Our partner clinic fits adults who have lost the right hand below the elbow, and studies how they control and feel a grip.
We need a robotic prosthetic right hand on a forearm socket that wearers can use in its sessions.

1. Ten a year, each for a different wearer, whose limb we scan. The limb ends about 135 mm short of the wrist joint.
2. Five digits with 16 joints in all, including a thumb that swings across to face the fingers. The fingers must settle round uneven objects and close fully within 2 s.
3. It carries a 10 kg bag by its handle in hooked fingers, and pinches with 10 N between thumb and index fingertip. It must keep hold without drawing motor current.
4. The wearer sets the hand's rotation with the other hand. It must not turn under an off-centre bag.
5. At most 250 mm from wrist joint to middle fingertip. The wrist is 50 mm across, to suit our sleeves.
6. At most 600 g for the hand, and 1.3 kg complete with batteries.
7. It takes the clinic's two electrodes, 27 x 18 x 9.5 mm, and their 20 x 20 x 5 mm control module (6 V, serial output). Motor supply is 12 V.
8. The clinic must be able to read every finger joint's angle, the closing force in each digit, and touch on thumb and index.
9. Used indoors and dry, with staff present.
10. Build cost at most 12,000 euros each, and 5,000 euros for all tooling.
11. We have a small machine shop with mills and lathes. Regular suppliers do casting, moulding, sheet work, printing, hardening, grinding, coating, springs and electronics.

# The design

**What the bag and the two seconds ask**

1. **Load cases.** Ten kilograms on four fingers is 98 / 4 = 24.5 N each. A handle up to 25 mm in front of a knuckle, held by a cable on a 6.5 mm radius, pulls 24.5 x 25 / 6.5 = 94 N. That is the holding load. Moving loads are smaller, so holding and moving get separate means.

**Where four motors fit**

2. **Drives in the palm.** Motors in the forearm would lighten the hand. But of the 135 mm beyond the limb, the battery bay takes 47 and the wrist 28. The remaining 60 mm is less than one 67 mm finger drive, and the cables would twist in the wrist. So the forearm holds batteries and the palm holds drives.

3. **Four motors, not six.** Five separate finger drives, each 22 mm wide, need 110 mm side by side. The row of knuckles is about 84 mm. Thumb and index get their own drives for pinching, the other three fingers share one, and the fourth motor swings the thumb. This also saves two gearmotors in cost.

**Fingers that wrap**

4. **One tendon per digit.** It loops round free pulleys of 6.5, 4.5 and 3 mm radius and ends in the fingertip. If one phalanx is blocked, the next goes on closing. Rigid links would fix the finger's shape. Full closing takes (6.5 + 4.5 + 3) x π/2 = 22 mm of tendon. Torsion springs open the joints, which avoids a second set of tendons.

5. **Joints.** A fork turns round a slotted tongue on a 3 mm stainless shoulder screw in a bronze bush. Shoulders stop it at 0 and 90 degrees. Phalanges are 7075 aluminium, bored out at 10 mm to save mass.

**Pulling and holding are different jobs**

6. **Thumb and index flexion.** A 0.3 N m gearmotor drives a 6.5 mm capstan through 1:1 gears: 0.3 x 0.93 / 0.0065 = 43 N. The sheath passes on about 90%, so the knuckle gets 0.25 N m, or 0.36 at peak. At 67 degrees a second it closes in 1.3 s. A capstan of half the radius would double the pull, but take 2.7 s.

7. **Roller clutch for holding.** A self-locking worm would lose more than half the motor's work. Here rollers wedge between a cam and a fixed ring whenever the finger drives back. The wedge angle is 9 degrees; tan 4.5° = 0.079 is below the 0.1 friction of light oil, so it locks. The bag puts 94 x 6.5 = 0.61 N m on it. Its two wedged rollers then press with 0.61 / (2 x 0.008 x 0.079) = 480 N each, about 2,000 MPa, half of what hardened steel bears at rest. Ring, cam and toothed shaft are hardened O1 steel.

8. **Three fingers on one screw.** Tendons fixed straight to a slider would all stop at the first blocked finger. Each therefore pulls through its own spring, with 8 mm of travel. The stroke is 22 + 8 = 30 mm. The 0.042 N m motor, geared up 2:1, gives 0.021 N m at an M4 screw: about 63 N, or 21 N a tendon and 0.12 N m a knuckle. The thread's lead angle, 3.6 degrees, is below its friction angle, so it holds. Under a bag, springs short of their stops would give by up to 8 mm of tendon. So in the hooked grip the controller runs the screw on until they bottom, which takes 3 x 20 = 60 N. The first to bottom stops the slider, so fingers that close unevenly keep some give. A thrust bearing rated at 590 N takes 3 x 94 = 282 N.

9. **Thumb swing.** The axis lies 50 degrees from the cross-palm direction. A thumb of roughly 40 g, centred 50 mm out, needs 0.02 N m; the gearmotor gives 0.1. Two ball bearings carry the thumb, so the gearhead supplies only torque. A pin stops the swing at 0 and 90 degrees.

**Frame, wrist and limb**

10. **Palm frame.** It is milled from 7075 plate. With the forearm level, the bag hangs 105 mm beyond the post hole in the narrow bar. If that bar carried everything, its section of 4.5 x 9² / 6 = 61 mm³ would see 98 x 105 / 61 = 170 MPa, about a third of yield. The hole's edge sees some 2.3 times that, 390 MPa, still below yield.

11. **Wrist.** A bag 28 mm off the axis twists it with 2.7 N m. Friction strong enough to resist that would be hard to turn by hand. A sprung 4 mm bolt locks it every 20 degrees instead. A wave washer, at 150 N, keeps the joint closed against a straight pull of 98 N; when the bag's weight bends the wrist, the 25 mm journal carries it. A six-way slip ring carries power and data.

12. **Socket.** A laminate needs a cast and hand lay-up for every wearer. Nylon shells sintered from the scan need neither. The inner shell is sealed for suction and holds the electrodes; the outer one holds batteries and control module.

**Making ten a year**

- Most metal pieces are milled or turned. Casting tools for three phalanges, at 50 of each a year, would eat the tooling budget. Slots stay open to a cutter, and the inside corners at the joints' shoulders have 1.5 mm radii.
- Repeated hole patterns are drilled in jigs.
- Tail plates and the slider's cover are laser-cut; limit holders are sintered.
- Only caps and touch pads need moulds, for pressed silicone.
- Gears are hobbed acetal on metal hubs, except for one brass pinion.
- Bought: gearmotors, potentiometers, bearings, rollers, magnets, sensors, radio, batteries, slip ring and fasteners.

**Cables**

- Tendons are 0.61 mm coated rope in PTFE-lined sheaths. A threaded barrel on each sheath sets its tendon.
- Sensor wires cross each joint on its axis, where bending doesn't stretch them. A flexible circuit goes on from each digit's base to the main board.

**Assembly and service**

1. Fit the outer socket with switch, jack, control module and battery sockets, then the inner socket, batteries and lid.
2. Fit the wrist unit with four screws, then its knob.
3. Build the digits from the base outward. Screw the adapter to the wrist, the fingers to the frame, and the frame to the adapter.
4. Fit the thumb drive from the palm side, then the screw drive and both capstan units from the back.
5. Crimp the tendons at the fingertips, fit the caps, then the board and palm plate.

With the knob and four wrist screws out, the hand comes off. A new tendon needs access at both ends: under its fingertip cap and at its drive.

**Check against the brief**

- Fit to each wearer: met by shells made from the scan; comfort and suction to be tested.
- 16 joints: met. Closing in 2 s: met for thumb and index, 1.3 s. The other three need 90 / 60 = 1.5 s, plus the time in which their slider springs give. At full bend the end joint's opening spring, 34 N mm on a 3 mm pulley, asks for 11 N, or about 14 N with friction. The slider springs start at 6 N and give 8 mm at 20 N, so they give about 4.6 mm, which takes 4.6 / 14.5 = 0.3 s. That makes 1.8 s: met by calculation, to be timed.
- Settling round objects: provided by the tendons and springs; to be tested.
- 10 kg: the parts worked out above carry it; the whole path from finger to socket is to be load-tested, with the give that is left in unevenly closed fingers. The 152 N rope leaves a factor of only 1.6. A lifting rope needs a factor near 5, so 5 x 94 = 470 N. Steel that strong is too stiff for pulleys that fit a finger, so it must be braided polyethylene, with pulleys, sheaths and end stops to suit.
- 10 N pinch: missed. With the tip 50 mm from the knuckle, 0.25 N m gives at most 5 N, and the peak 7 N, before the opening springs take their share. The index needs a gearmotor of over twice the torque, at 45 degrees a second or more, while the thumb holds against it by its clutch, to be tested. It will be heavier and thicker, and needs metal gears and a deeper palm.
- Holding without current: met by calculation for closing, to be tested. Missed for the thumb's swing, which has no lock but its gearhead's friction; even with current, 0.1 N m resists only about 1 N at a straight thumb's tip. The swing needs a lock for 10 x 0.1 = 1 N m between gearhead and thumb, as the gearhead bears only 0.2 at its peak.
- Wrist setting: provided in 20-degree steps; whether one hand can hold the knob back and start the turn is to be tested. Locking: 2.7 / 0.0163 = 166 N puts only 13 MPa of shear on the bolt, with under a degree of play. Whether the acetal ring round it bears that, and the 4.9 N m of a bag that has slid to the little finger, is to be worked out, then load-tested.
- Length: met, 221 mm, though longer than most hands. Wrist: 50 mm at the joint, but missed over all. The lock's knob makes it 53 mm, and the adapter widens to 66 mm from 8 mm beyond the joint. The knob must sink 3 mm, into a hollow where a fingertip can still slide it; may the clinic's sleeves stop short of the adapter?
- Hand mass: missed, about 670 g with its adapter. The stronger index drive adds to that: may it pass 600 g if the whole stays within 1.3 kg? Complete: I aimed for 1,020 g and estimate 1,160, so 1.3 kg is met as drawn, subject to weighing; the stronger drive, swing lock and gear cover must keep within the 140 g left.
- Electrodes, module and 12 V: met, with recesses 0.3 and 0.4 mm wider than the parts, and packs of 6 and 12 V. Reading joint angles and closing forces: met, by 15 Hall sensors and five strain gauges. The main board's serial line ends at the control module, so a Bluetooth module on the board sends the readings to the clinic's computer. Unlike a plain data socket, it keeps the wearer apart from mains equipment; its range past the hand's metal is to be tested. Reading touch: missed. The touch pads lie on the two inner phalanges, so a fingertip pinch shows only as tendon force. Both fingertips need a touch sensor that answers wherever the tips meet, with a way for its wires over three joints.
- Indoor, dry use: met. The hand has no seals, and its gears are open. They need a cover, as the other hand turns the wrist beside them. It has to clear the leads that run past all three gear pairs.
- Cost: not costed, so neither the 12,000 euros for each hand nor the 5,000 for tooling is settled; both need suppliers' prices before release. Shared drive, bought gearmotors, milled metal and sintered shells serve it.

Other trade-offs: the small pulleys wear the rope, so tendons are service parts; a bending test of the new rope must set when they are changed. The finger bases lean toward the palm, so the hand can't lie flat. The palm is 46 mm thick before its leads.

**A thin rope and a weak pinch, still to be put right**

The model that follows lacks the new rope, the stronger index drive, the swing lock, the sunk knob, the fingertips' touch sensors and the gear cover. All of them hold up its release, as do the suppliers' prices and the clinic's answers on mass and sleeves; without the new rope and the gear cover no wearer may try it.

design.py (build123d, millimetres) builds the pieces and their assembly, and ends with product, the parts list, where each made piece names the folder of its shop programs. Part 1 of 4:

FILE: design.py
"""SmartHand: a five-fingered, tendon-driven right hand with 16 joints and four motors, on a forearm socket."""

import functools
import math
from bisect import bisect
from collections import defaultdict, namedtuple
from itertools import accumulate

from build123d import *


# ---------------------------------------------------------------- holes and screws
PITCH = {1.6: 0.35, 2: 0.4, 2.5: 0.45, 3: 0.5, 4: 0.7, 8: 0.75, 12: 1}  # M8 and M12 are fine threads
CLEAR = {1.6: 1.8, 2: 2.4, 2.5: 2.9, 3: 3.4}  # clearance holes
CAP_HEAD = {1.6: (3, 1.5), 2: (3.8, 1.5), 2.5: (4.5, 2), 3: (5.5, 2.5)}  # ISO 4762: head diameter, key
SET_KEY = {2: 0.9, 2.5: 1.3, 3: 1.5}  # ISO 4026
SUNK_HEAD = {2.5: (5.6, 1.5), 3: (6.72, 2)}  # ISO 10642: head diameter, key
THIN_NUT = (5.5, 1.5)  # M3: across flats, height
DOWEL_D, DOWEL_PRESS, DOWEL_SLIP = 2, 1.98, 2.03  # ISO 8734, the hole that holds it and the one that slides over it
INSERT_HOLE = {2: 3, 3: 4, 8: 10, 12: 14}  # heat-set inserts
EDGE = 0.3  # lead-in chamfers
# kind: drill, point (with the drill's cone), flat (flat bottom), ream, seat (flat, for a bearing), tap (blind) or tap through; lead: chamfer at the mouth
Bore = namedtuple("Bore", "at along d depth kind lead", defaults=("drill", 0))
PX, NX, PY, NY, PZ, NZ = (1, 0, 0), (-1, 0, 0), (0, 1, 0), (0, -1, 0), (0, 0, 1), (0, 0, -1)


def polar(radius, angle):
    return radius * math.cos(math.radians(angle)), radius * math.sin(math.radians(angle))


def point(frame, *p):
    return tuple((frame * Pos(*p)).position)


def way(frame, d):
    return tuple((frame * Pos(*d)).position - frame.position)


def facing(at, z_dir):
    return Plane(origin=at, z_dir=z_dir).location


# ---------------------------------------------------------------- pose
ARM_RISE = 29
ARM_HEIGHT = 114.9
WRIST_TURN = -28
FINGER_CURL = 12  # each finger joint, from straight
THUMB_SWING = 16  # from the palm's plane
FLEXION = 90  # range of each digit joint
OPPOSITION = 90

# ---------------------------------------------------------------- digits: x toward the tip, y toward the palm, z along the pins
FINGER_R = 8
FINGER_FLAT = 7.5  # both sides are flat
KNUCKLE = 13  # seat of a finger base to its pin
PROXIMAL, MIDDLE, DISTAL = 33, 24, 24
PULLEY_R = (6.5, 4.5, 3)  # to the tendon's centre, at MCP, PIP and DIP
TONGUE_R = (7.5, 6.5, 6.5)
STOP = 5  # pin to the shoulder, which stops the fork at 0 and 90 degrees
LUG_ROUND = 5.6  # the fork clears the shoulder between its stops
FORK_DEPTH = 8.5
FORK_Z = (-6, 4.5)  # the fork's inner faces, on the spring's side and on the magnet's
FORK_CORNER = 2.55
LIP_HALF = 2.6  # on the back the fork closes in to the tongue
CHEEK = 2.1
BOSS_D, BOSS_Z, BOSS_FLAT = 6.5, (-5.6, 4.1), 2.75  # bosses carry spring and magnet; the flat clocks the magnet
BUSH_D, BUSH_PRESS, BUSH_PLAY = 4, 4.03, 0.05  # it holds the pulley in its slot, and its chamfered ends lead the fork in
PULLEY_SLOT, PULLEY_W, PULLEY_GROOVE = 2.2, 2.1, 1.3
PULLEY_BORE = 4.16  # with room for the anodising
PULLEY_RIM, PULLEY_ROOM = 0.6, 1.2  # flange and slot floor, beyond the tendon's centre
CORNER = 1.5  # inside corners that a cutter leaves
PIN_D, PIN_RUN, PIN_THREAD, PIN_RELIEF = 3, 2.96, 2.5, (1.9, 0.9)  # a shoulder screw, tight on the fork's thicker cheek
PIN_HEAD, PIN_SLOT, PIN_SEAT = (5, 0.8), (0.6, 0.45), (5.5, 0.7)
SPRING_WIRE, SPRING_R, SPRING_TURNS, SPRING_PITCH = 0.6, 4.3, 5, 0.61  # stress-relieved music wire
SPRING_LEGS = (8, 5.8)  # in the tongue's groove, in the fork
SPRING_PRELOAD = 110  # degrees with the joint straight, so that the knuckle's spring lifts the finger on to its stop
SPRING_SEAT = SPRING_R + SPRING_WIRE / 2
LEG_GROOVE = (9.2, 1.7)  # length from the pin, width
WIRE_WAY = (2.4, 4, 5.7)  # start, width and floor of the hollow on the thumb side
BRIDGE = (14, 5.5, 0.8)  # strain bridge board
BRIDGE_X, BRIDGE_FLOOR, BRIDGE_POCKET = 18, 4.6, (15, 6)
TENDON_D, SHEATH_D, SHEATH_SEAT, TENDON_HOLE = 0.61, 1.6, 1.7, 1  # nylon-coated rope, in coiled steel that is lined with PTFE: friction 0.04
# A barrel at the drive's end of each sheath sets its tendon by 1.5 mm either way, and a nut locks it
ADJUSTER_D, ADJUSTER_L, ADJUSTER_IN, ADJUSTER_HEAD, ADJUSTER_SEAT, ADJUSTER_RELIEF = 3, 7, 4, (4.5, 2.5), 2.2, (2.3, 1.1)
TENDON_BORE = 2.5
HOLLOW_AT, HOLLOW_D, HOLLOW_ENDS = (0.5, -0.9), 10, (22.5, 13.5, 12)  # bores that lighten the three phalanges
FINGER_EXIT, THUMB_EXIT = 25, 68  # the tendon leaves the first pulley toward the back of the hand
SHEATH_REACH = 13.6  # from there to the mouth of the sheath's seat
PILOT_D, PILOT_H = 5, 1.2  # under a finger base
BASE_SCREWS = [(2.5, 4.4), (2.5, -4.4)]  # y, z
TIP_FLOOR, TIP_Y, TIP_SLOT = 17.5, 1, 4.3  # slot for the tension cantilever
BEAM = (-1.7, 2.2, 6)  # free end, root and heel of the cantilever, along z
BEAM_W, BEAM_H, BEAM_RELIEF, BEAM_SCREW = 3.4, 1.6, 0.5, 4.1
FERRULE_D, FERRULE_L = 2.2, 2.5
CAP_WALL, CAP_STRETCH = 1, 0.1
CAP_GROOVE = (13.5, 1.5, 14.7)  # x, width, root diameter
CAP_MOUTH = [(-4.8, -10), (-4.8, -1.5), (10, 5), (10, 10)]  # the skirt covers the end joint from the back, and stays off the middle phalanx
PAD_H, PAD_ARC, PAD_ROUND = 2.4, 130, 0.8
PADS = {"Long touch pad": 12, "Short touch pad": 6}
OPTO = (2.9, 0.7, 1.4)  # touch sensor under a pad
PAD_POCKET, REFLECTOR = (3.6, 3.4), (3, 2.8, 0.1)  # a load brings the bright foil on the pocket's roof toward the sensor
PAD_GAP = 0.7  # of air between sensor and foil
PAD_ROOF = FINGER_R + OPTO[1] + PAD_GAP + REFLECTOR[2]
STRIP = (2.8, 0.4)  # groove for the sensor's flexible strip
HALL = (2.9, 1.6, 1)  # SOT-23
HALL_AT = (4.6, -0.8)
RING_MAGNET = (9, 6.6, 2)
THUMB_REACH = 22  # opposition axis to the thumb's first pin
HUB_HALF, HUB_END = 5, 9.5  # the carrier's hub
STOP_PIN = (7, 8, 5)  # it stops the opposition: radius, length, depth in the hub

# ---------------------------------------------------------------- palm: X from the wrist, Y toward the palm, Z toward the thumb
BACK, FRONT = -8, -4  # faces of the frame's plate
FINGER_Y = 2
FINGERS = {"index": (121, 26.5, 7, 9), "middle": (128, 3.5, 0, 12), "ring": (118, -17.5, -5, 16), "little": (111, -41.5, -4, 20)}  # X, Z, fan, lean
TAB_T, TAB_TOP, TAB_FOOT, TAB_HALF, TAB_RAMP = 3.5, 7.5, -8.5, 8, 6
FOOT_X, FOOT_T, FOOT_TOP, FOOT_OUT = 26, 6, 14, 36
HORN_R = 29  # four holes on this circle in each of the adapter's horns: two screws, a dowel and one for a cable tie
FOOT_SCREWS, FOOT_DOWELS, TIE_HOLES = ([(y, side * math.sqrt(HORN_R**2 - y**2)) for side in (-1, 1) for y in ys] for ys in ((3.5, 9.5), (-3.5,), (-9.5,)))  # Y, Z
FOOT_DOWEL = (8, 4)  # length, depth in the foot
ULNAR_BAR, RADIAL_BAR = (-29, -22), 24.2  # Z of their edges
BAR_Z = sum(ULNAR_BAR) / 2
BAR_TOP, BAR_END = 1, 101  # both bars stand on edge, 9 mm deep, where the fingers' load bends them
RADIAL_ROOT = [(FOOT_X - 1, RADIAL_BAR - 4), (53, RADIAL_BAR - 4), (53, 32, 3), (41, FOOT_OUT + 1), (FOOT_X - 1, FOOT_OUT + 1)]  # X, Z
FRAME_CORNER = 2.6
RIB = (0.5, 6, 26, 60, 2.5)  # on the back, along the thumb motor: across from, to; along from, to; height
FRAME_SLOT = (-3.6, 47, 19, 4)  # for the index sheath: across, along, length, width
POSTS = [(44, BAR_Z), (98, BAR_Z), (48, 30)]
PLATE_POST, POST_BOSS = (101, 29), 6.5  # a fourth, beside the board, on a boss
POST_H, POST_AF, SPACER_H = 17, 5, 4
BOARD_T, PLATE_T = 1.6, 2
BOARD = [(-47, 103), (-47, 51), (-29.5, 51), (-29.5, 30), (24, 30), (24, 37), (35, 37), (35, 54), (-8, 103)]  # Z, X
PLATE = [(-49, 104), (-49, 47), (-31, 28), (26, 28), (37, 36), (37, 55), (13, 81), (35, 97), (35, 108), (6, 115)]  # notched for the thumb
BOARD_HOLE = 2.7
# mouths of the main board's sockets: Z, X and the way they face (0 is +Z, 90 is +X)
PLUGS = {"little": (-39, 102.5, 90), "ring": (-15.5, 102.5, 90), "middle": (-1.8, 95.1, 41.3), "index": (6.8, 85.3, 41.3), "opposition": (15.4, 75.5, 41.3), "thumb": (24, 65.7, 41.3),
         "thumb drive": (14, 30.5, 270), "wrist": (0, 30.5, 270), "sensors": (-14, 30.5, 270), "encoder": (29.5, 37.5, 270), "index drive": (-46.5, 64, 180), "slider drive": (-46.5, 86, 180)}
PLUG_HEIGHT = 1.5
RADIO, RADIO_AT = (8, 8, 1), (-25, 35.5)  # at the board's edge, away from the motors; Z, X

# ---------------------------------------------------------------- capstan units: z along the stack, the motor at +y
UNITS = {"index": (50.5, -40.5), "thumb": (26.5, 12.5)}  # X and Z of the gear plate
BACKLASH = 0.05
UNIT_MODULE, UNIT_TEETH, UNIT_FACE = 0.8, 23, 6  # 20 MPa at the roots at the rated torque, 28 at the peak
UNIT_CENTRES = UNIT_MODULE * UNIT_TEETH
GEAR_GAP, GEAR_HUB, GEAR_FACE, GEAR_HUB_D = 2, 3, 4, 13
RIM_BORE, RIM_PRESS = 7, 7.06  # the acetal rims sit on knurled hubs
GEAR_END = -(GEAR_GAP + GEAR_HUB + GEAR_FACE)
SHAFT_D, SHAFT_FLAT = 3, 1.2  # gearhead shafts: diameter, axis to flat
SHAFT_SLIP = 2.98
MAGNET_D, MAGNET_H, MAGNET_R = 2, 1.5, 6.5
GEAR_MAGNET_H = 5  # in a pocket that the hub's collar closes
# a magnet trips its Hall switch before it reaches it, so each switch lies that far beyond the end of travel
CAPSTAN_TRIP, THUMB_TRIP, SLIDER_TRIP = 25, 16, 2  # degrees, degrees, mm
GEARHEAD_D, MOTOR_D, GEARHEAD_PILOT, GEARHEAD_SCREWS = 14, 13, 6, 5
FLEXION_MOTOR, SLIDER_MOTOR = (31, 19), (19, 35)  # lengths of head and motor
STACK_D = 22
STACK_R = STACK_D / 2
GEAR_PLATE_T, NOSE_D = 2.5, 11
EAR_T, EAR_X, EAR_HALF, EAR_SCREWS, EAR_L = 2.5, -15, 3.2, (7.5, 13), 16
TIE_D, TIE_AT, TIE_L, TIE_BOSS = 3.5, (6.6, 12), 43, 3
TAIL_T, TAIL_TOP = 2, 5.5
LIMIT_LUG, LIMIT_Z, LIMIT_D = (9.5, -9.5), (-15, -11.6), 19
SWITCH = (4, 3, 1.5)  # Hall limit switch, TO-92S
BEARING = (5, 8, 2)  # MR85
SEAT_FIT, JOURNAL_PLAY = 0.01, 0.02  # only outer rings are pressed (N7); inner rings slide on and are set in retaining compound
JOURNAL_D, SEAT_D = BEARING[0] - JOURNAL_PLAY, BEARING[1] - SEAT_FIT
RING_Z, RING_D, RING_BORE, SPIGOT_H = (5.5, 12.5), 19, 16, 0.5
LUG_R, LUG_D = 9.55, 2.9
CLUTCH_SCREWS, CLUTCH_PINS = (30, 150, 270), (90, 210, 330)
CLUTCH_PIN = (1.5, 8, 3.5)  # diameter, length, depth in the cap
INPUT_BEARINGS, OUTPUT_BEARINGS = (-1.8, 4), (12, 21.4)  # the drum lies between the output pair, which share its pull
DISC_Z, TOOTH_R, TOOTH_ARC, TOOTH_END = (6.2, 7.3), (6.1, 7.6), 43, 11.7
DOG_HALF, DOG_R = 1.55, 3.1  # 6 degrees of backlash in the cam's notch
GUARD_W, GUARD_R = 2.6, 6.5  # a guard behind each spring keeps it between its rollers
CAM_Z, CAM_HALF, CAM_R, CAM_OFFSET, NOTCH_HALF, NOTCH_R = (7.5, 11.8), 4.7, 7.2, 2.5, 1.8, 2.7  # wedge angle 9 degrees; in light oil (friction 0.1) it locks, and the motor frees it
COLLAR_D = 5.8  # touches a bearing's inner ring only
ROLLER_D, ROLLER_L, ROLLER_X, ROLLER_Z = 3, 4, 3.53, 7.6
ROLLER_Y = math.sqrt(((RING_BORE - ROLLER_D) / 2) ** 2 - ROLLER_X**2)
CLUTCH_SPRING = dict(wire=0.15, outer=1.4, active_coils=8, free_length=5.3, fitted_length=2 * ROLLER_X - ROLLER_D)
CAM_SHAFT_END = 26.2
CAPSTAN_R, CAPSTAN_D, CAPSTAN_Z, DRUM_Z, DRUM_W = 6.5, 14.4, (14.8, 17.2, 21), 19, 2.65
CAPSTAN_HUB_D, CROSS_PIN_Z, ANCHOR_ANGLE = 8.5, 16, 310  # a spring pin carries the torque
ANCHOR_R, ANCHOR_HOLE = 4.3, 0.9  # the ferrule lies in a chord of the drum, behind a dead turn of rope
ROPE_Z = DRUM_Z - 0.7  # where the rope leaves the drum
HUB_ROOM, CHAMBER_D, CHAMBER_Z, WINDOW = (13, 14.6), 16.4, (17, 25), (6, 18, 22.5)  # window: across, from, to
LUG_X, LUG_HALF = -11.5, 3  # the adjuster's lug
CAP_SCREW_Z, CAP_FLOOR = 23.3, 24.6
POT_Z, POT_D, POT_L, POT_PINS = 31, 22.2, 11, [(-2.54, 0), (0, 0), (2.54, 0)]
POT_PILOT, POT_FLANGE, POT_GROOVE, POT_SHAFT = (19.05, 1.6), 1.6, (20, 1.5), (3.175, 4.5)  # servo mount, size 09 (7/8 inch); its shaft is cut short
CLEAT_R, CLEAT_ANGLES, CLEAT_EAR, CLEAT = 12.8, (40, 220), 4.2, (3.2, 5, 0.8)  # cleat: foot, lip, lip's thickness
COUPLING = (5.5, 2.5, 23.8, 29.1)  # a silicone sleeve, stretched over both shafts, so that the potentiometer takes no side load
FILTER_D, FILTER_T, FILTER_Z, FILTER_PLUG = 20, 1, 43.5, (5.5, 3)  # its white socket: from the axis, height

# ---------------------------------------------------------------- screw drive: z along the screw, the motor at +y
SCREW_Z = -11
SCREW_MODULE, WHEEL_TEETH, PINION_TEETH, PINION_HUB_D = 0.5, 40, 20, 8
SCREW_CENTRES = SCREW_MODULE * (WHEEL_TEETH + PINION_TEETH) / 2
SCREW_Y = BACK + UNIT_CENTRES - SCREW_CENTRES
LEAD_D = 4  # greased with MoS2 (friction 0.1), as are the guide rods
SCREW_BEARING = (3, 6, 2)  # MR63; the far one floats
THRUST = (3, 8, 3.5)  # F3-8M, static rating 590 N: it takes the three tendons, 280 N with 10 kg on the fingers
SCREW_END, SCREW_FLOAT, SCREW_FLAT = -11, 0.3, (-5.4, -2.2)  # a nut on the end, in threadlocker, carries the pull and sets the play
END_PLATE_T = 5
GUIDE_D, GUIDE_RUN, GUIDES, GUIDE_SEAT = 4, 3.95, [(-6.8, -2.2), (6.8, -2.2)], 1
SLIDER = [(9.7, 7, 1.5), (-9.7, 7, 1.5), (-9.7, -4.7, 3), (-2.5, -9.6, 3), (2.5, -9.6, 3), (9.7, -4.7, 3)]
SLIDER_L, SLIDER_MAGNET = 26, (4.4, 23)
SLIDER_BORES = {"middle": (-4.9, 3.5), "ring": (4.9, 3.5), "little": (0, -6)}  # round the nut, so that their pull doesn't cock the slider
PLUG_BORE, PLUG_DEPTH, PLUG_D, PLUG_H, PLUG_STEM, PLUG_TRAVEL = 5, 25.2, 4.8, 3.8, 3, 8
PLUG_HOLE = 1.7
SLIDER_SPRING = dict(wire=0.65, outer=4.7, active_coils=15, free_length=24.8, fitted_length=PLUG_DEPTH - PLUG_H)  # 6 N at rest; the plug bottoms at 20 N, so a rated grip has no give
NUT_D, NUT_PRESS, NUT_L, NUT_FLANGE = 6, 6.04, 8, (7.4, 1.2)
COVER_T, COVER_SCREWS = 1, [(-4.3, -5.4), (4.3, -5.4), (0, 5.3)]
SCREW_EAR_X = SCREW_Z - BAR_Z
TENDON_RATE = math.radians(sum(PULLEY_R))  # mm of tendon for one degree at each of the three joints
STROKE, STROKE_SPARE = round(FLEXION * TENDON_RATE) + PLUG_TRAVEL, 0.5  # it closes the fingers, and can then still bottom the plugs
SPAN = COVER_T + SLIDER_L + STROKE + 2 * STROKE_SPARE
SLIDER_OPEN = END_PLATE_T + SPAN - STROKE_SPARE - SLIDER_L
SLIDER_AT = SLIDER_OPEN - FINGER_CURL * TENDON_RATE

# ---------------------------------------------------------------- thumb drive: z along its axis toward the motor
THUMB_ROOT, THUMB_LEAN = (71, 6, 41), 40  # the axis lies 50 degrees from the cross-palm direction
THUMB_BED = FRONT - THUMB_ROOT[1]
HOLDER_R, HOLDER_Z, HOLDER_SCREWS, HOLDER_DOWELS = 9, (8.3, 21), 5.5, 7
HOLDER_FLANGE = (10.5, 12.5)  # radius and end of the ring that holds the thumb's main bearing
THUMB_BEARING = (8, 12, 2.5)  # MR128: with the support's bearing it carries the thumb, and the gearhead gives only torque
THUMB_MOTOR_D, THUMB_MOTOR_L, THUMB_MOTOR_Z, THUMB_MOTOR_SHAFT = 10, 46, 11.2, 2
CLAMP_SLIT, CLAMP_Y, CLAMP_SEAT = 1.5, 7.1, 2.8
THUMB_LIMIT_R, THUMB_MAGNET = 6.3, -60  # both switches lie close to the collar, on the side that the carrier doesn't sweep
THUMB_LIMITS = (THUMB_MAGNET + THUMB_TRIP, THUMB_MAGNET - OPPOSITION - THUMB_TRIP)
SUPPORT_R, SUPPORT_Z, SUPPORT_SCREWS, SUPPORT_DOWELS = 8.5, (-9.8, -5.3), 3.2, 6.3
SUPPORT_FLOOR, SUPPORT_NOTCH = -8.8, 5.3  # under the bearing; root of the notch that the stop pin runs in
BED_DOWEL = (6, 3)  # length, depth in the frame
THUMB_COLLAR_D, THUMB_COLLAR_Z, THUMB_FLAT = 9, (5.1, HOLDER_Z[0]), 2.1

# ---------------------------------------------------------------- wrist: z from the socket toward the hand
WRIST_D = 50
STUB_T, STUB_PILOT, STUB_D, STUB_RUN, STUB_END, STUB_SCREWS = 2.5, (28, 1.5), 25, 24.92, -19.4, 9.3
STUB_HOLLOW = (21, -4.5)  # diameter, floor
CLIP_GROOVE, CLIP_SLOT, CLIP_T, WAVE_H, WAVE_T = 23.9, 1.3, 1.2, 1.2, 0.5  # DIN 471 25 x 1.2, wave washer 25 x 35
WRIST_RING_D, WRIST_RING_L, WRIST_RECESS = 40, 15, 37
RING_SCREWS, RING_SCREW_R = (-80, -35, 35, 80), 24.4  # from the lock; undone, they let the hand off its socket
# A sprung bolt on the inner side locks the wrist every 20 degrees; the other hand slides its knob back to turn it
LOCK_HOLES, LOCK_R, LOCK_ANGLE = 18, 16.3, 120 + WRIST_TURN
LOCK_BORE, LOCK_D, LOCK_Z, LOCK_FLOOR, LOCK_TRAVEL = 4.1, 4, (-7.5, 2), -14, 2.5
KNOB_Z, KNOB_STEM, KNOB_THREAD, KNOB_RELIEF, KNOB_HEAD = -4, (3, 7.6), (2, 3.6), (1.4, 0.9), (7, 2)  # diameter and length of each
LOCK_SPRING = dict(wire=0.35, outer=3.8, active_coils=6, free_length=9.5, fitted_length=LOCK_Z[0] - LOCK_FLOOR)  # 1.8 to 3.3 N
SLIP_D, SLIP_Z, SLIP_SCREW_Z, SLIP_ROTOR = 12.5, (-15, 3.5), -2, (5, -28)  # a coaxial bushing in the stub, on a plug that floats in a grommet
HORN_D, HORN_HALF, HORN_GAP, HORN_Z, ADAPTER_TOP = 66, FOOT_TOP, 24.5, 8, 10
HORN_HOLE = (3, 10)  # from the socket's side: diameter, depth
ADAPTER_WELL, ADAPTER_FLOOR, ADAPTER_HOLE = 46, 6.5, 11
ADAPTER_WINDOWS = (18.5, 7.5, (62, 90, 118, 242, 270, 298))  # circle, diameter, angles

# ---------------------------------------------------------------- socket: x along the forearm, 0 at the wrist
SOCKET_WALL, LINER_WALL = 2.5, 2
SOCKET = [(-255, 43, 0, 84), (-210, 43, -6, 78), (-170, 42, -12, 71), (-130, 42, -19, 67), (-104, 42, -23, 63), (-86, 40, -22, 58),
          (-71, 34, -19, 49), (-58, 26, -15, 36), (-47, 22, -15, 30), (-26, 24, -20, 28), (-12, 25, -24, 26), (-0.3, 25, -25, 25)]  # x, half width, bottom, top
SEAM = (-47, 0.8, 0.5)  # round the neck: x, width, depth
LINER = [(-262, 40.2, 4.3, 81.6), (-212, 40.2, -2.4, 74.6), (-188, 36, -4, 69), (-163, 30.3, -1, 61), (-133, 26.5, 2, 54)]  # at the brim it bears on the outer socket
LINER_DOME = 13
TRIM = [(-166, 90), (-171, 70, 6), (-238, 62, 14), (-249, 42, 22), (-240, 12, 40), (-218, -20)]  # the brim, seen from the side
LINER_TRIM = [(-196, 95), (-201, 69, 6), (-242, 67, 14), (-253, 46, 22), (-244, 14, 40), (-222, -18)]
LINER_BEAD = 2  # radius of its rolled brim
SPIGOT, SPIGOT_WALL, SPIGOT_PLAY = (24, 8), 2.5, 0.4  # the inner socket's end stands in a hub on a bulkhead: diameter, length
BULKHEAD_HOLES = [(-26, 0, 10), (-14, -24, 10), (0, 33, 8)]  # y, z, diameter, for leads and powder
SOCKET_LEAN = 9  # the bulb's axis against the wrist's
WEB_X, WEB_WINDOWS = (-24, -22.5), (13, 9)  # carries the coaxial plug
GROMMET = (8, 12, 1.8, 4)  # hole, flanges, their thickness, and the bore, which grips the plug against turning
# centre on the skin, outward direction, recess diameter and depth
PORTS = {"switch": ((-80, -38, 19.5), (0.3, -1, 0.05), 17, 4.5), "jack": ((-106, -37.3, 40), (0, -1, 0.45), 17, 4),
         "valve": ((-151, -32.4, 54), (0.08, -1, 0.8), 15, 3), "screw": ((-181, -35.3, 54), (0.12, -1, 0.62), 10, 2.5)}
PORTS["inner screw"] = (*[(x, -y, z) for x, y, z in PORTS["screw"][:2]], *PORTS["screw"][2:])
LINER_SCREWS = ("screw", "inner screw")
PORT_BOSS, LINER_SEAT = 6, 2  # the wall under switch and jack, and under the liner's screws
VALVE_SEAT, VALVE_D, VALVE_BOSS = 4, 11, 18  # the valve seals on a boss of the inner socket
BAY_AT, BAY, BAY_Y, BAY_WALL = (-106, 0, 20.5), (35.5, 51.5), (-15, 27), 2  # battery bay on the inner side
# Two niches on the bay's wrist side take the packs' leads and plugs, and a fingertip to lift the packs
NICHE, NICHE_Z, NICHE_FLOOR, NICHE_HOLE = (7.5, 13), 12, 2, 4.5
PACK_PLUG = (5, 11, 7)  # each half of the pair
LID, LID_ROUND, LID_SCREWS, LID_SEAT = (53, 56), 9, 22, 32
MOTOR_PACK, LOGIC_PACK, PACK_PAD, PAD_FREE = (34, 26, 50), (34, 14, 50), 2, 3  # the lid squeezes the foam by a third
ELECTRODE, CONTACT_H = (27, 18, 9.5), 0.7
ELECTRODE_FACE, ELECTRODE_TAPER = (-160, 26, 29.5), 0.23  # on the inner socket's straight side, with the contacts 1 to 2 mm into the skin
INTERFACE, INTERFACE_Z = (20, 20, 5), -8  # in a well of the bay's floor
SNAP_AT, SNAP_D = (-45, -33, -19), 17  # the white snap electrode


# ================================================================ helpers
def tap_drill(d):
    return round(d - PITCH[d], 2 if d < 4 else 1)


def cutters(holes):
    """The solids that a list of holes takes away. A blind thread has its tap drill's depth beyond it."""
    out = []
    for h in holes:
        mouth = Plane(origin=h.at, z_dir=h.along)
        out.append(Solid.make_cylinder(h.d / 2, h.depth, mouth))
        if h.kind == "tap":
            out.append(Solid.make_cylinder(tap_drill(h.d) / 2, h.depth + 2 * PITCH[h.d], mouth))
        if h.kind == "point":
            out.append(Solid.make_cone(h.d / 2, 0, 0.3 * h.d, mouth.offset(h.depth)))
        if h.lead:
            out.append(Solid.make_cone(h.d / 2 + h.lead, h.d / 2, h.lead, mouth))
    return out


def broken(profile):
    """A turned profile of (z, diameter) or (z, diameter, chamfer) corners, with the chamfers drawn out."""
    out = []
    for k, corner in enumerate(profile):
        here = Vector(corner[0], corner[1] / 2)
        for other in (profile[k - 1], profile[(k + 1) % len(profile)]) if len(corner) > 2 else (None,):
            spot = here + (Vector(other[0], other[1] / 2) - here).normalized() * corner[2] if other else here
            out.append((round(spot.X, 4), round(2 * spot.Y, 4)))
    return out


def half_section(profile):
    """The face that a turned piece is revolved from, about z."""
    return Face(Wire.make_polygon([(d / 2, 0, z) for z, d in broken(profile)]))


def tube(outer, inner, z0, z1, c=0):
    corners = [(z0, inner), (z0, outer), (z1, outer), (z1, inner)]
    return [(*p, c) if c and p[1] else p for p in corners]


def outline(corners):
    """A face from (x, y) or (x, y, radius) corners."""
    with BuildSketch() as shape:
        area = sum(a[0] * b[1] - b[0] * a[1] for a, b in zip(corners, corners[1:] + corners[:1]))
        Polygon(*[c[:2] for c in (corners if area > 0 else corners[::-1])], align=None)
        for x, y, radius in (c for c in corners if len(c) > 2):
            fillet(shape.vertices().sort_by_distance((x, y, 0))[0], radius)
    return shape.sketch


def slab(x, y, z):
    """A box between pairs of coordinates."""
    low, high = zip(*(sorted(pair) for pair in (x, y, z)))
    return Solid.make_box(*(b - a for a, b in zip(low, high)), Plane(origin=low))


def spur(module, teeth):
    """Involute teeth, 20 degrees, with one tooth on +x."""
    pitch = module * teeth / 2
    base, root, tip = pitch * math.cos(math.radians(20)), pitch - 1.25 * module, pitch + module
    involute = lambda r: math.tan(math.acos(min(base / r, 1))) - math.acos(min(base / r, 1))
    half = lambda r: math.degrees((math.pi * module / 2 - BACKLASH) / (2 * pitch) + involute(pitch) - involute(r))
    edges, foot = [], base if base - root > 0.1 else root  # under its base circle a small pinion's flank is radial
    for k in range(teeth):
        at = lambda r, side, n=k: polar(r, 360 * n / teeth + side * half(r))
        edges += [Edge.make_three_point_arc(at(foot, side), at(pitch, side), at(tip, side)) for side in (1, -1)]
        edges += [Edge.make_line(at(root, side), at(foot, side)) for side in (1, -1) if foot > root]
        edges += [Edge.make_line(at(tip, -1), at(tip, 1)), Edge.make_line(at(root, 1), at(root, -1, k + 1))]
    return Face(Wire(edges))


def oval(x, half, z0, z1):
    """One section of a socket, across x."""
    middle, high = (z0 + z1) / 2, (z1 - z0) / 2
    return Wire([Edge.make_spline([(x, half * polar(1, a)[0], middle + high * polar(1, a)[1]) for a in range(-90, 270, 20)], periodic=True, parameters=list(range(19)))])


def even(rows):
    """Rows at even steps, on curves that pass through the given ones and never overshoot them."""
    steps = [math.hypot(b[0] - a[0], max(abs(v - u) for u, v in zip(a[1:], b[1:]))) for a, b in zip(rows, rows[1:])]
    rates = [[(v - u) / h for u, v in zip(a, b)] for a, b, h in zip(rows, rows[1:], steps)]
    slopes = [rates[0], *([2 * p * q / (p + q) if p * q > 0 else 0 for p, q in zip(a, b)] for a, b in zip(rates, rates[1:])), rates[-1]]
    run, out = [0, *accumulate(steps)], []
    count = round(run[-1] / 9)
    for s in (run[-1] * i / count for i in range(count + 1)):
        k = min(bisect(run, s), len(steps)) - 1
        t, h = (s - run[k]) / steps[k], steps[k]
        out.append([(1 + 2 * t) * (1 - t) ** 2 * a + t * (1 - t) ** 2 * h * p + t * t * (3 - 2 * t) * b + t * t * (t - 1) * h * q
                    for a, b, p, q in zip(rows[k], rows[k + 1], slopes[k], slopes[k + 1])])
    return out


@functools.cache
def socket_body(wall=0):
    """The socket's skin, or the room that lies a wall inside it."""
    rows = even(SOCKET)
    near = [(rows[max(k - 1, 0)], rows[min(k + 1, len(rows) - 1)]) for k in range(len(rows))]
    inward = lambda a, b, i: wall * math.hypot(1, (b[i] - a[i]) / (b[0] - a[0]))
    return Solid.make_loft([oval(r[0], r[1] - inward(a, b, 1), r[2] + inward(a, b, 2), r[3] - inward(a, b, 3)) for r, (a, b) in zip(rows, near)])


@functools.cache
def liner_body(wall=0):
    """The inner socket's outside, or its room; it ends in a dome."""
    rows = [(x, half - wall, z0 + wall, z1 - wall) for x, half, z0, z1 in LINER]
    (x0, *before), (x1, *last) = rows[-2:]
    middle, rise = (last[1] + last[2]) / 2, LINER_DOME - wall
    dome = [(x1 - wall - rise * (1 - math.sqrt(1 - f * f)), last[0] * f, middle + (last[1] - middle) * f, middle + (last[2] - middle) * f) for f in (1, 0.9, 0.7, 0.45, 0.2)]
    return Solid.make_loft([oval(*r) for r in even(rows[:-2] + [(x0 - 4, *before)] + dome)])


def beyond_brim(trim):
    """What is trimmed away at the elbow."""
    return Solid.extrude(Plane.XZ.offset(60) * outline([*trim, (-280, trim[-1][1]), (-280, trim[0][1])]).face(), (0, 120, 0))


# ================================================================ frames, in the palm's coordinates
TO_Z = Rot(0, 90, 0)  # lays a piece's z along X
SEATS = {name: Pos(x, FINGER_Y, z) * Rot(0, -fan, 0) * Rot(0, 0, lean) for name, (x, z, fan, lean) in FINGERS.items()}
UNIT_AT = {name: Pos(x, BACK, z) * TO_Z for name, (x, z) in UNITS.items()}
SCREW_AT = Pos(UNITS["thumb"][0], SCREW_Y, SCREW_Z) * TO_Z
THUMB_AT = Pos(*THUMB_ROOT) * Rot(0, 90 + THUMB_LEAN, 0)
BAY_FRAME = Pos(*BAY_AT) * Rot(0, SOCKET_LEAN, 0)  # in the socket's coordinates
PORT_AT = {name: facing(at, out) * Pos(0, 0, -depth) for name, (at, out, _, depth) in PORTS.items()}  # on each recess's floor, z outward
SNAP = Plane(origin=SNAP_AT, x_dir=(1, 0.24, -0.6), z_dir=(0.3, -1, 0.1)).location
ELECTRODE_AT = [Plane(origin=(ELECTRODE_FACE[0], side * ELECTRODE_FACE[1], ELECTRODE_FACE[2]), x_dir=(1, -side * ELECTRODE_TAPER, -0.15), z_dir=(ELECTRODE_TAPER, side, 0)).location
                for side in (-1, 1)]
LOCK_AT = TO_Z * Rot(0, 0, LOCK_ANGLE)  # the wrist ring, with the lock on its x


def beside_thumb(across, along):
    """X and Z of a place that is measured from the opposition axis."""
    x, _, z = point(THUMB_AT, across, 0, along)
    return x, z


# ================================================================ digits
def tendon_exit(angle, reach):
    """A point on the tendon, reach beyond where it leaves the first pulley, and the way it heads."""
    x, y = polar(PULLEY_R[0], 90 + angle)
    dx, dy = polar(1, 180 + angle)
    return (x + dx * reach, y + dy * reach, 0), (dx, dy, 0)


def sheath_seat(angle):
    at, (dx, dy, _) = tendon_exit(angle, SHEATH_REACH)
    return [Bore(at, (-dx, -dy, 0), SHEATH_SEAT, 5), Bore(at, (-dx, -dy, 0), TENDON_HOLE, SHEATH_REACH - 3)]


FORK_END = [(FORK_DEPTH, 10), (FORK_DEPTH, STOP, CORNER), (-STOP, STOP, LUG_ROUND), (-STOP, -10)]
PIN_HOLE = Bore((0, 0, -FINGER_FLAT), PZ, PIN_D, FINGER_FLAT + FORK_Z[1] - 1.5, "ream")
FORK_HOLES = [Bore(PIN_HOLE.at, PZ, *PIN_SEAT, "flat"), PIN_HOLE, Bore((0, 0, PIN_HOLE.depth - FINGER_FLAT), PZ, PIN_THREAD, 2 * FINGER_FLAT - PIN_HOLE.depth, "tap through")]
BASE_HOLES = [Bore((-KNUCKLE, y, z), PX, 2, 5.2, "tap") for y, z in BASE_SCREWS] + sheath_seat(FINGER_EXIT)
CARRIER_HOLES = [Bore((-THUMB_REACH, HUB_HALF, 0), NY, BEARING[0], 2 * HUB_HALF, "ream", EDGE), Bore((-THUMB_REACH, 0, FINGER_FLAT), NZ, 3, 6, "tap through"),
                 Bore((STOP_PIN[0] - THUMB_REACH, -HUB_HALF, 0), PY, DOWEL_PRESS, STOP_PIN[2] + 1, "ream"), *sheath_seat(THUMB_EXIT)]
HOLLOW_HOLES = [Bore((FORK_DEPTH - 3, *HOLLOW_AT), PX, HOLLOW_D, end - FORK_DEPTH + 3, "point") for end in HOLLOW_ENDS]
TIP_HOLES = [Bore((TIP_FLOOR, TIP_Y, 0), NX, 3, TIP_FLOOR - FORK_DEPTH), Bore((TIP_FLOOR, TIP_Y, BEAM_SCREW), NX, 1.6, 4, "tap")]
BEAM_HOLES = [Bore((0, 0, BEAM_H), NZ, 0.8, BEAM_H), Bore((BEAM_SCREW, 0, BEAM_H), NZ, CLEAR[1.6], BEAM_H)]


def tongue_end(x, joint):
    """Side view of a tongue whose pin lies at x."""
    r = TONGUE_R[joint]
    return [(x - STOP, -10), (x - STOP, -r, CORNER), (x + r, -r, r - 0.01), (x + r, r, r - 0.01), (x - FORK_DEPTH, r, CORNER), (x - FORK_DEPTH, 10)]


def tongue_hole(x):
    return Bore((x, 0, BOSS_Z[1]), NZ, BUSH_D, BOSS_Z[1] - BOSS_Z[0], "ream", EDGE)


def tendon_way(length, joint):
    return Bore((FORK_DEPTH, (PULLEY_R[joint - 1] + PULLEY_R[joint]) / 2, 0), PX, TENDON_BORE, length - FORK_DEPTH - PULLEY_R[joint] - PULLEY_ROOM)


def leg_groove(x):
    (length, width), y = LEG_GROOVE, -SPRING_SEAT
    return outline([(x, y), (x, y + width), (x - length, y + width, 0.8), (x - length, y, 0.8)])


def wire_way(end):
    start, width, _ = WIRE_WAY
    return outline([(start, -width / 2, CORNER), (end, -width / 2), (end, width / 2), (start, width / 2, CORNER)])


def fork_slot(z0, z1):
    """Seen along y: x, z."""
    return outline([(-STOP - 1, z0), (FORK_DEPTH, z0, FORK_CORNER), (FORK_DEPTH, z1, FORK_CORNER), (-STOP - 1, z1)])


def round_bar(x0, x1):
    return Solid.make_cylinder(FINGER_R, x1 - x0, Plane.YZ.offset(x0))


@functools.cache
def tongue_cuts(x, joint):
    """Room for the fork on both sides, the pulley's slot, the groove for the spring's leg and the bush's hole."""
    with BuildPart() as room:
        add([slab((x - STOP, x + 10), (-10, 10), (side * CHEEK, side * 10)) for side in (1, -1)])
        with Locations((x, 0, sum(BOSS_Z) / 2)):
            Cylinder(BOSS_D / 2, BOSS_Z[1] - BOSS_Z[0], mode=Mode.SUBTRACT)
        add(slab((x - BOSS_D / 2, x + BOSS_D / 2), (BOSS_FLAT, BOSS_D), (CHEEK, FINGER_FLAT)))
    groove = Solid.extrude(Plane.XY.offset(-CHEEK) * leg_groove(x).face(), (0, 0, -7))
    slot = slab((x - PULLEY_R[joint] - PULLEY_ROOM, x + 10), (-10, 10), (-PULLEY_SLOT / 2, PULLEY_SLOT / 2))
    return [*room.solids(), groove, slot, *cutters([tongue_hole(x)])]


@functools.cache
def fork_cuts():
    """The slot for the tongue, the wider pocket for spring and magnet, and the pin's holes."""
    through = Solid.extrude(Plane.XZ.offset(10) * fork_slot(-LIP_HALF, LIP_HALF).face(), (0, 20, 0))
    pocket = Solid.extrude(Plane.XZ.offset(SPRING_SEAT) * fork_slot(*FORK_Z).face(), (0, 20, 0))
    return [through, pocket, *cutters(FORK_HOLES)]


BASE_SIDE = [(-KNUCKLE - PILOT_H, -10), *tongue_end(0, 0), (-KNUCKLE - PILOT_H, 10)]
BASE_TURNED = [(-KNUCKLE - PILOT_H, 0), (-KNUCKLE - PILOT_H, PILOT_D - 0.05, EDGE), (-KNUCKLE, PILOT_D - 0.05), (-KNUCKLE, 2 * FINGER_R), (TONGUE_R[0], 2 * FINGER_R), (TONGUE_R[0], 0)]
CARRIER_SIDE = [(-THUMB_REACH - HUB_HALF, -HUB_HALF, 3), (HUB_END - THUMB_REACH, -HUB_HALF, CORNER), (HUB_END - THUMB_REACH, -10), *tongue_end(0, 0),
                (HUB_END - THUMB_REACH, 10), (HUB_END - THUMB_REACH, HUB_HALF, CORNER), (-THUMB_REACH - HUB_HALF, HUB_HALF, 3)]
DISTAL_SIDE = [*FORK_END, (DISTAL + 1, -10), (DISTAL + 1, 10)]


def make_finger_base():
    with BuildPart() as base:
        revolve(half_section(BASE_TURNED).moved(TO_Z), Axis.X)
        extrude(outline(BASE_SIDE), FINGER_FLAT, both=True, mode=Mode.INTERSECT)
        add(tongue_cuts(0, 0), mode=Mode.SUBTRACT)
        add(cutters(BASE_HOLES), mode=Mode.SUBTRACT)
    return base.part


def make_thumb_carrier():
    with BuildPart() as carrier:
        add(round_bar(-THUMB_REACH - HUB_HALF, TONGUE_R[0] + 1))
        extrude(outline(CARRIER_SIDE), FINGER_FLAT, both=True, mode=Mode.INTERSECT)
        add(tongue_cuts(0, 0), mode=Mode.SUBTRACT)
        add(cutters(CARRIER_HOLES), mode=Mode.SUBTRACT)
    return carrier.part


def phalanx(length, joint):
    """A fork at the near end and the tongue of the given joint at the far end."""
    with BuildPart() as link:
        add(round_bar(-STOP - 1, length + TONGUE_R[joint] + 1))
        extrude(outline(FORK_END + tongue_end(length, joint)), FINGER_FLAT, both=True, mode=Mode.INTERSECT)
        add(fork_cuts(), mode=Mode.SUBTRACT)
        add(tongue_cuts(length, joint), mode=Mode.SUBTRACT)
        extrude(Plane.XY.offset(WIRE_WAY[2]) * wire_way(length - STOP + 1), 2, mode=Mode.SUBTRACT)
        add(cutters([tendon_way(length, joint), HOLLOW_HOLES[joint - 1]]), mode=Mode.SUBTRACT)
    return link.part


def make_proximal_phalanx():
    with BuildPart() as link:
        add(phalanx(PROXIMAL, 1))
        with BuildSketch(Plane.XY.offset(BRIDGE_FLOOR)):  # pocket for the bridge board
            with Locations((BRIDGE_X, 0)):
                RectangleRounded(*BRIDGE_POCKET, CORNER)
        extrude(amount=4, mode=Mode.SUBTRACT)
    return link.part


def make_middle_phalanx():
    return phalanx(MIDDLE, 2)


def bullet(radius, x0):
    """A cylinder from x0 that ends in the fingertip's dome."""
    centre = DISTAL - FINGER_R
    with BuildPart() as shape:
        with BuildSketch():
            with BuildLine():
                Polyline((centre + radius, 0), (x0, 0), (x0, radius), (centre, radius))
                RadiusArc((centre, radius), (centre + radius, 0), radius)
            make_face()
        revolve(axis=Axis.X)
    return shape.part


def cap_groove(x, width, root):
    return make_round(tube(2 * FINGER_R + 0.6, root, x - width / 2, x + width / 2)).moved(TO_Z)


def cap_room():
    """The cap's inside, with the bead that snaps into the fingertip's groove."""
    x, width, root = CAP_GROOVE
    return bullet(FINGER_R - CAP_STRETCH, CAP_MOUTH[0][0] - 10) - cap_groove(x, width - 0.2, root + 0.1)


def make_distal_phalanx():
    with BuildPart() as link:
        add(bullet(FINGER_R, -STOP - 1))
        extrude(outline(DISTAL_SIDE), FINGER_FLAT, both=True, mode=Mode.INTERSECT)
        add(fork_cuts(), mode=Mode.SUBTRACT)
        add(slab((TIP_FLOOR, DISTAL + 1), (TIP_Y - TIP_SLOT / 2, TIP_Y + TIP_SLOT / 2), (-10, 10)), mode=Mode.SUBTRACT)
        extrude(Plane.XY.offset(WIRE_WAY[2]) * wire_way(DISTAL), 2, mode=Mode.SUBTRACT)
        add(cap_groove(*CAP_GROOVE), mode=Mode.SUBTRACT)
        add(cutters([*TIP_HOLES, HOLLOW_HOLES[2]]), mode=Mode.SUBTRACT)
    return link.part


PIN_Z = (PIN_SEAT[1] - 0.05 - PIN_HEAD[1] - FINGER_FLAT, FINGER_FLAT - 0.1)  # the head stays off its seat, so that the fork isn't drawn together
PIN_THREAD_Z = (FORK_Z[1] + PIN_RELIEF[1], PIN_Z[1])
PIN = [(PIN_Z[0], 0), (PIN_Z[0], PIN_HEAD[0], 0.2), (PIN_Z[0] + PIN_HEAD[1], PIN_HEAD[0]), (PIN_Z[0] + PIN_HEAD[1], PIN_RUN), (FORK_Z[1], PIN_RUN), (FORK_Z[1], PIN_RELIEF[0]),
       (PIN_THREAD_Z[0], PIN_RELIEF[0]), (PIN_THREAD_Z[0], PIN_THREAD), (PIN_Z[1], PIN_THREAD, EDGE), (PIN_Z[1], 0)]
BUSH_Z = (FORK_Z[0] + BUSH_PLAY, FORK_Z[1] - BUSH_PLAY)
BUSH = [(BUSH_Z[0], PIN_D, 0.1), (BUSH_Z[0], BUSH_PRESS, 0.25), (BUSH_Z[1], BUSH_PRESS, 0.25), (BUSH_Z[1], PIN_D)]


def make_joint_pin():
    with BuildPart() as pin:
        revolve(half_section(PIN))
        add(slab((-PIN_HEAD[0], PIN_HEAD[0]), (-PIN_SLOT[0] / 2, PIN_SLOT[0] / 2), (PIN_Z[0], PIN_Z[0] + PIN_SLOT[1])), mode=Mode.SUBTRACT)
    return pin.part


def make_joint_bush():
    with BuildPart() as bush:
        revolve(half_section(BUSH))
    return bush.part


def pulley_profile(joint):
    rim, root = 2 * (PULLEY_R[joint] + PULLEY_RIM), 2 * PULLEY_R[joint] - 0.6
    w, g = PULLEY_W / 2, PULLEY_GROOVE / 2
    return [(-w, PULLEY_BORE, 0.2), (-w, rim), (-g, rim), (-g, root), (g, root), (g, rim), (w, rim), (w, PULLEY_BORE, 0.2)]


def make_pulley(joint):
    with BuildPart() as pulley:
        revolve(half_section(pulley_profile(joint)))
    return pulley.part


SPRING_Z = -CHEEK - SPRING_WIRE / 2 - 0.05  # of the leg in the groove


def spring_tips(curl):
    """The ends of both legs, in the tongue's coordinates."""
    far = point(Rot(0, 0, curl), SPRING_LEGS[1], -SPRING_R, SPRING_Z - SPRING_PITCH * (SPRING_TURNS + curl / 360))
    return (-SPRING_LEGS[0], -SPRING_R, SPRING_Z), far


def make_torsion_spring(curl):
    """As it sits in a joint that is bent by curl."""
    near, far = spring_tips(curl)
    with BuildPart() as spring:
        with BuildLine() as wire:
            coil = Helix(SPRING_PITCH, SPRING_Z - far[2], SPRING_R, lefthand=True, mode=Mode.PRIVATE).moved(Plane((0, 0, SPRING_Z), NY, NZ).location)
            Line(near, coil @ 0)
            add(coil)
            Line(coil @ 1, far)
        with BuildSketch(Plane(near, z_dir=PX)):
            Circle(SPRING_WIRE / 2)
        sweep(path=wire.wire(), is_frenet=True)
    return spring.part


def make_tension_cantilever():
    with BuildPart() as beam:
        add(slab((BEAM[0], BEAM[2]), (-BEAM_W / 2, BEAM_W / 2), (0, BEAM_H)))
        add(slab(BEAM[:2], (-BEAM_W, BEAM_W), (0, BEAM_RELIEF)), mode=Mode.SUBTRACT)  # the free end stands off the slot's floor
        add(cutters(BEAM_HOLES), mode=Mode.SUBTRACT)
    return beam.part


def make_fingertip_cap():
    with BuildPart() as cap:
        add(bullet(FINGER_R - CAP_STRETCH + CAP_WALL, CAP_MOUTH[0][0] - 1))
        add(cap_room(), mode=Mode.SUBTRACT)
        extrude(outline(CAP_MOUTH + [(DISTAL + 5, 10), (DISTAL + 5, -10)]), 10, both=True, mode=Mode.INTERSECT)
    return cap.part


def make_touch_pad(length):
    r0, r1 = FINGER_R, FINGER_R + PAD_H
    with BuildPart() as pad:
        section = outline([(-length / 2, r0), (length / 2, r0), (length / 2, r1, PAD_ROUND), (-length / 2, r1, PAD_ROUND)])
        revolve(section.face().rotate(Axis.X, -PAD_ARC / 2), Axis.X, PAD_ARC)
        add(slab((-PAD_POCKET[0] / 2, PAD_POCKET[0] / 2), (0, PAD_ROOF), (-PAD_POCKET[1] / 2, PAD_POCKET[1] / 2)), mode=Mode.SUBTRACT)
        revolve(outline([(-STRIP[0] / 2, r0 - 1), (STRIP[0] / 2, r0 - 1), (STRIP[0] / 2, r0 + STRIP[1]), (-STRIP[0] / 2, r0 + STRIP[1])]).face(), Axis.X, 90, mode=Mode.SUBTRACT)
    return pad.part


# ================================================================ palm frame, boards and plate
def tab_corner(name, side):
    """X and Z of the plate's corner beside a finger's seat."""
    x, z, fan, lean = FINGERS[name]
    ahead = -TAB_FOOT * math.sin(math.radians(lean))
    corner = point(Pos(x, 0, z) * Rot(0, -fan, 0), ahead, 0, side * TAB_HALF)
    return corner[0], corner[2]


def tab_side(name, side, back):
    x, z, fan, _ = FINGERS[name]
    corner = point(Pos(x, 0, z) * Rot(0, -fan, 0), -back, 0, side * TAB_HALF)
    return corner[0], corner[2]


FRAME = [(FOOT_X, ULNAR_BAR[1]), (102, ULNAR_BAR[1], FRAME_CORNER), (109, -19, FRAME_CORNER), (*beside_thumb(RIB[1], 63), FRAME_CORNER), (*beside_thumb(RIB[1], 28), FRAME_CORNER), (*beside_thumb(9.3, 23), FRAME_CORNER),
         (70.5, 28, 4), (62, 28, 4), (52, RADIAL_BAR, 6), (FOOT_X, RADIAL_BAR), (FOOT_X, FOOT_OUT), (46, FOOT_OUT, FRAME_CORNER), (49, 47, FRAME_CORNER), (*beside_thumb(-9.3, -11.5), FRAME_CORNER),
         (*beside_thumb(-9.3, 23), 6), tab_side("index", 1, 12), tab_corner("index", 1), tab_corner("index", -1), (*tab_side("index", -1, 2), FRAME_CORNER),
         (*tab_side("middle", 1, 8), FRAME_CORNER), tab_corner("middle", 1), tab_corner("middle", -1), (*tab_side("middle", -1, 8), 1.3), tab_corner("ring", 1), tab_corner("ring", -1),
         (*tab_side("ring", -1, 6), FRAME_CORNER), (*tab_side("little", 1, 0), FRAME_CORNER), tab_corner("little", 1), tab_corner("little", -1), tab_side("little", -1, 6),
         (105.5, ULNAR_BAR[0] - 4, FRAME_CORNER), (100, ULNAR_BAR[0], 6), (FOOT_X + FOOT_T, ULNAR_BAR[0], FRAME_CORNER), (FOOT_X + FOOT_T, -FOOT_OUT), (FOOT_X, -FOOT_OUT)]
RIB_PLAN = [(*beside_thumb(RIB[0], RIB[2]), 2), (*beside_thumb(RIB[0], RIB[3]), 2), beside_thumb(RIB[1] + 4, RIB[3]), beside_thumb(RIB[1] + 4, RIB[2])]
CLAMP_Z = (HOLDER_FLANGE[1] + CLAMP_SLIT, HOLDER_Z[1])

HOLDER_BOLTS, HOLDER_PINS = ([(side * x, z) for side in (1, -1)] for x, z in ((HOLDER_SCREWS, CLAMP_Z[0] + 2), (HOLDER_DOWELS, HOLDER_Z[0] + 2.5)))
SUPPORT_BOLTS, SUPPORT_PINS = ([(side * x, sum(SUPPORT_Z) / 2) for side in (1, -1)] for x in (SUPPORT_SCREWS, SUPPORT_DOWELS))
EAR_BOLTS = [(x + z, zc - EAR_X) for x, zc in UNITS.values() for z in EAR_SCREWS]
END_PLATE_BOLTS = [(UNITS["thumb"][0] + z + END_PLATE_T / 2, BAR_Z) for z in (0, END_PLATE_T + SPAN)]
BOSS_TOP = BAR_TOP + BOARD_T
FRAME_BACK_HOLES = ([Bore((x, BACK, z), PY, 2.5, 6.2, "tap") for x, z in EAR_BOLTS + END_PLATE_BOLTS]
                    + [Bore((x, BACK, z), PY, 2.5, top - BACK, "tap through") for top, posts in ((BAR_TOP, POSTS), (BOSS_TOP, [PLATE_POST])) for x, z in posts]
                    + [Bore((beside_thumb(*p)[0], BACK, beside_thumb(*p)[1]), PY, d, FRONT - BACK, kind)
                       for d, kind, places in ((CLEAR[2.5], "drill", HOLDER_BOLTS), (CLEAR[2], "drill", SUPPORT_BOLTS), (DOWEL_PRESS, "ream", HOLDER_PINS + SUPPORT_PINS)) for p in places])
FRAME_END_HOLES = ([Bore((FOOT_X, y, z), PX, CLEAR[2.5], FOOT_T + 1) for y, z in FOOT_SCREWS] + [Bore((FOOT_X, y, z), PX, DOWEL_PRESS, FOOT_DOWEL[1] + 1, "ream") for y, z in FOOT_DOWELS]
                   + [Bore(point(seat, 0, 0, 0), way(seat, NX), PILOT_D, TAB_T + 1, "ream", EDGE) for seat in SEATS.values()]
                   + [Bore(point(seat, 0, y, z), way(seat, NX), 2.2, TAB_T + 1) for seat in SEATS.values() for y, z in BASE_SCREWS])


def ramp_top(name):
    """The cutter that faces a tab's back leaves a ramp, which runs out on the plate."""
    lean = math.radians(FINGERS[name][3])
    return (FRONT - FINGER_Y + (TAB_T + TAB_RAMP) * math.sin(lean)) / math.cos(lean)


def frame_slot():
    across, along, length, width = FRAME_SLOT
    with BuildSketch() as slot:
        with Locations(beside_thumb(across, along)):
            SlotOverall(length, width, rotation=-THUMB_LEAN)
    return slot.sketch


def make_palm_frame():
    plan = Plane.XZ.offset(-BACK)
    with BuildPart() as frame:
        extrude(plan * outline(RIB_PLAN), RIB[4], dir=NY)
        add(slab((0, 140), (BACK, FRONT), (-60, 60)))
        add(slab((FOOT_X - 1, FOOT_X + FOOT_T), (FRONT, FOOT_TOP), (-60, 60)))  # feet
        add(slab((FOOT_X, BAR_END), (FRONT, BAR_TOP), (ULNAR_BAR[0] - 4, ULNAR_BAR[1] + 2)))
        extrude(plan * outline(RADIAL_ROOT), BAR_TOP - BACK, dir=PY)
        add(Solid.make_cylinder(POST_BOSS / 2, BOSS_TOP - FRONT, Plane((PLATE_POST[0], FRONT, PLATE_POST[1]), z_dir=PY)))
        for name, seat in SEATS.items():  # finger tabs, leaning toward the palm
            tab = slab((-TAB_T, 1), (TAB_FOOT, TAB_TOP), (-TAB_HALF, TAB_HALF)).fuse(slab((-TAB_T - TAB_RAMP - 1, 0), (ramp_top(name) - 2.5, ramp_top(name)), (-TAB_HALF, TAB_HALF)))
            add(tab.moved(seat))
        extrude(plan * outline(FRAME), 25, both=True, mode=Mode.INTERSECT)
        for seat in SEATS.values():  # seats of the finger bases
            with BuildSketch(Plane(seat * Plane.XZ.location)):
                with Locations((TAB_RAMP / 2, 0)):
                    SlotCenterToCenter(2 * TAB_HALF + 1, TAB_RAMP, rotation=90)
            extrude(amount=15, both=True, mode=Mode.SUBTRACT)
        extrude(plan * frame_slot(), FRONT - BACK, both=True, mode=Mode.SUBTRACT)
        add(cutters(FRAME_BACK_HOLES + FRAME_END_HOLES), mode=Mode.SUBTRACT)
    return frame.part


def make_main_board():
    with BuildPart() as board:
        with BuildSketch():
            add(outline([(*p, 1) for p in BOARD]))
            with Locations([(z, x) for x, z in POSTS]):
                Circle(BOARD_HOLE / 2, mode=Mode.SUBTRACT)
        extrude(amount=BOARD_T)
    return board.part


def make_filter_board():
    with BuildPart() as board:
        with BuildSketch():
            Circle(FILTER_D / 2)
            with Locations(POT_PINS):
                Circle(0.5, mode=Mode.SUBTRACT)
        extrude(amount=FILTER_T)
    return board.part


def make_bridge_board():
    with BuildPart() as board:
        with BuildSketch():
            RectangleRounded(*BRIDGE[:2], 1)
        extrude(amount=BRIDGE[2])
    return board.part


PLATE_HOLES = [Bore((z, x, PLATE_T), NZ, CLEAR[2.5], PLATE_T, lead=(SUNK_HEAD[2.5][0] - CLEAR[2.5]) / 2) for x, z in [*POSTS, PLATE_POST]]


def make_palm_plate():
    with BuildPart() as plate:
        extrude(outline([(*p, 6) for p in PLATE]), PLATE_T)
        add(cutters(PLATE_HOLES), mode=Mode.SUBTRACT)
    return plate.part


# ================================================================ capstan unit
TIES = [(side * TIE_AT[0], TIE_AT[1]) for side in (1, -1)]
GEAR_SCREW_Z = -GEAR_GAP - GEAR_HUB / 2


def motor_holes(y, thickness):
    return [Bore((0, y, thickness), NZ, GEARHEAD_PILOT, thickness, "ream", EDGE), *[Bore((side * GEARHEAD_SCREWS, y, thickness), NZ, CLEAR[1.6], thickness) for side in (1, -1)]]


GEAR_PLATE_HOLES = [Bore((0, 0, GEAR_PLATE_T), NZ, NOSE_D, GEAR_PLATE_T, "ream", EDGE), *motor_holes(UNIT_CENTRES, GEAR_PLATE_T),
                    *[Bore((*polar(LUG_R, a), GEAR_PLATE_T), NZ, CLEAR[1.6], GEAR_PLATE_T) for a in CLUTCH_SCREWS],
                    *[Bore((*p, GEAR_PLATE_T), NZ, CLEAR[2], GEAR_PLATE_T) for p in [*TIES, LIMIT_LUG]]]
EAR_HOLES = [Bore((EAR_X, -EAR_T, z), PY, CLEAR[2.5], EAR_T) for z in EAR_SCREWS]
GEAR_PLATE = [(EAR_X - EAR_HALF, 0), (EAR_X - EAR_HALF, -EAR_T), (-7, -STACK_R - 0.4, 8), (STACK_R + 1.3, -STACK_R - 1.3, 2.6), (STACK_R + 0.2, 2, 10), (9.3, 13, 6), (7, UNIT_CENTRES + 7, 6),
              (-7, UNIT_CENTRES + 7, 6), (-9.3, 13, 6), (-STACK_R, 6, 6), (1.2 - STACK_R, 0, 1.6)]


def make_gear_plate():
    with BuildPart() as plate:
        extrude(outline(GEAR_PLATE), GEAR_PLATE_T)
        add(slab((EAR_X - EAR_HALF, EAR_X + EAR_HALF), (-EAR_T, 0), (0, EAR_L)))  # the ear lies on the frame's back
        add(cutters(GEAR_PLATE_HOLES + EAR_HOLES), mode=Mode.SUBTRACT)
    return plate.part


TAIL_HOLES = [Bore((*p, TAIL_T), NZ, CLEAR[2], TAIL_T) for p in TIES]
TAIL = [(-9.6, 9.2, 2.8), (9.6, 9.2, 2.8), (8.2, UNIT_CENTRES + TAIL_TOP, 2), (-8.2, UNIT_CENTRES + TAIL_TOP, 2)]
TAIL_BORE = MOTOR_D + 0.2
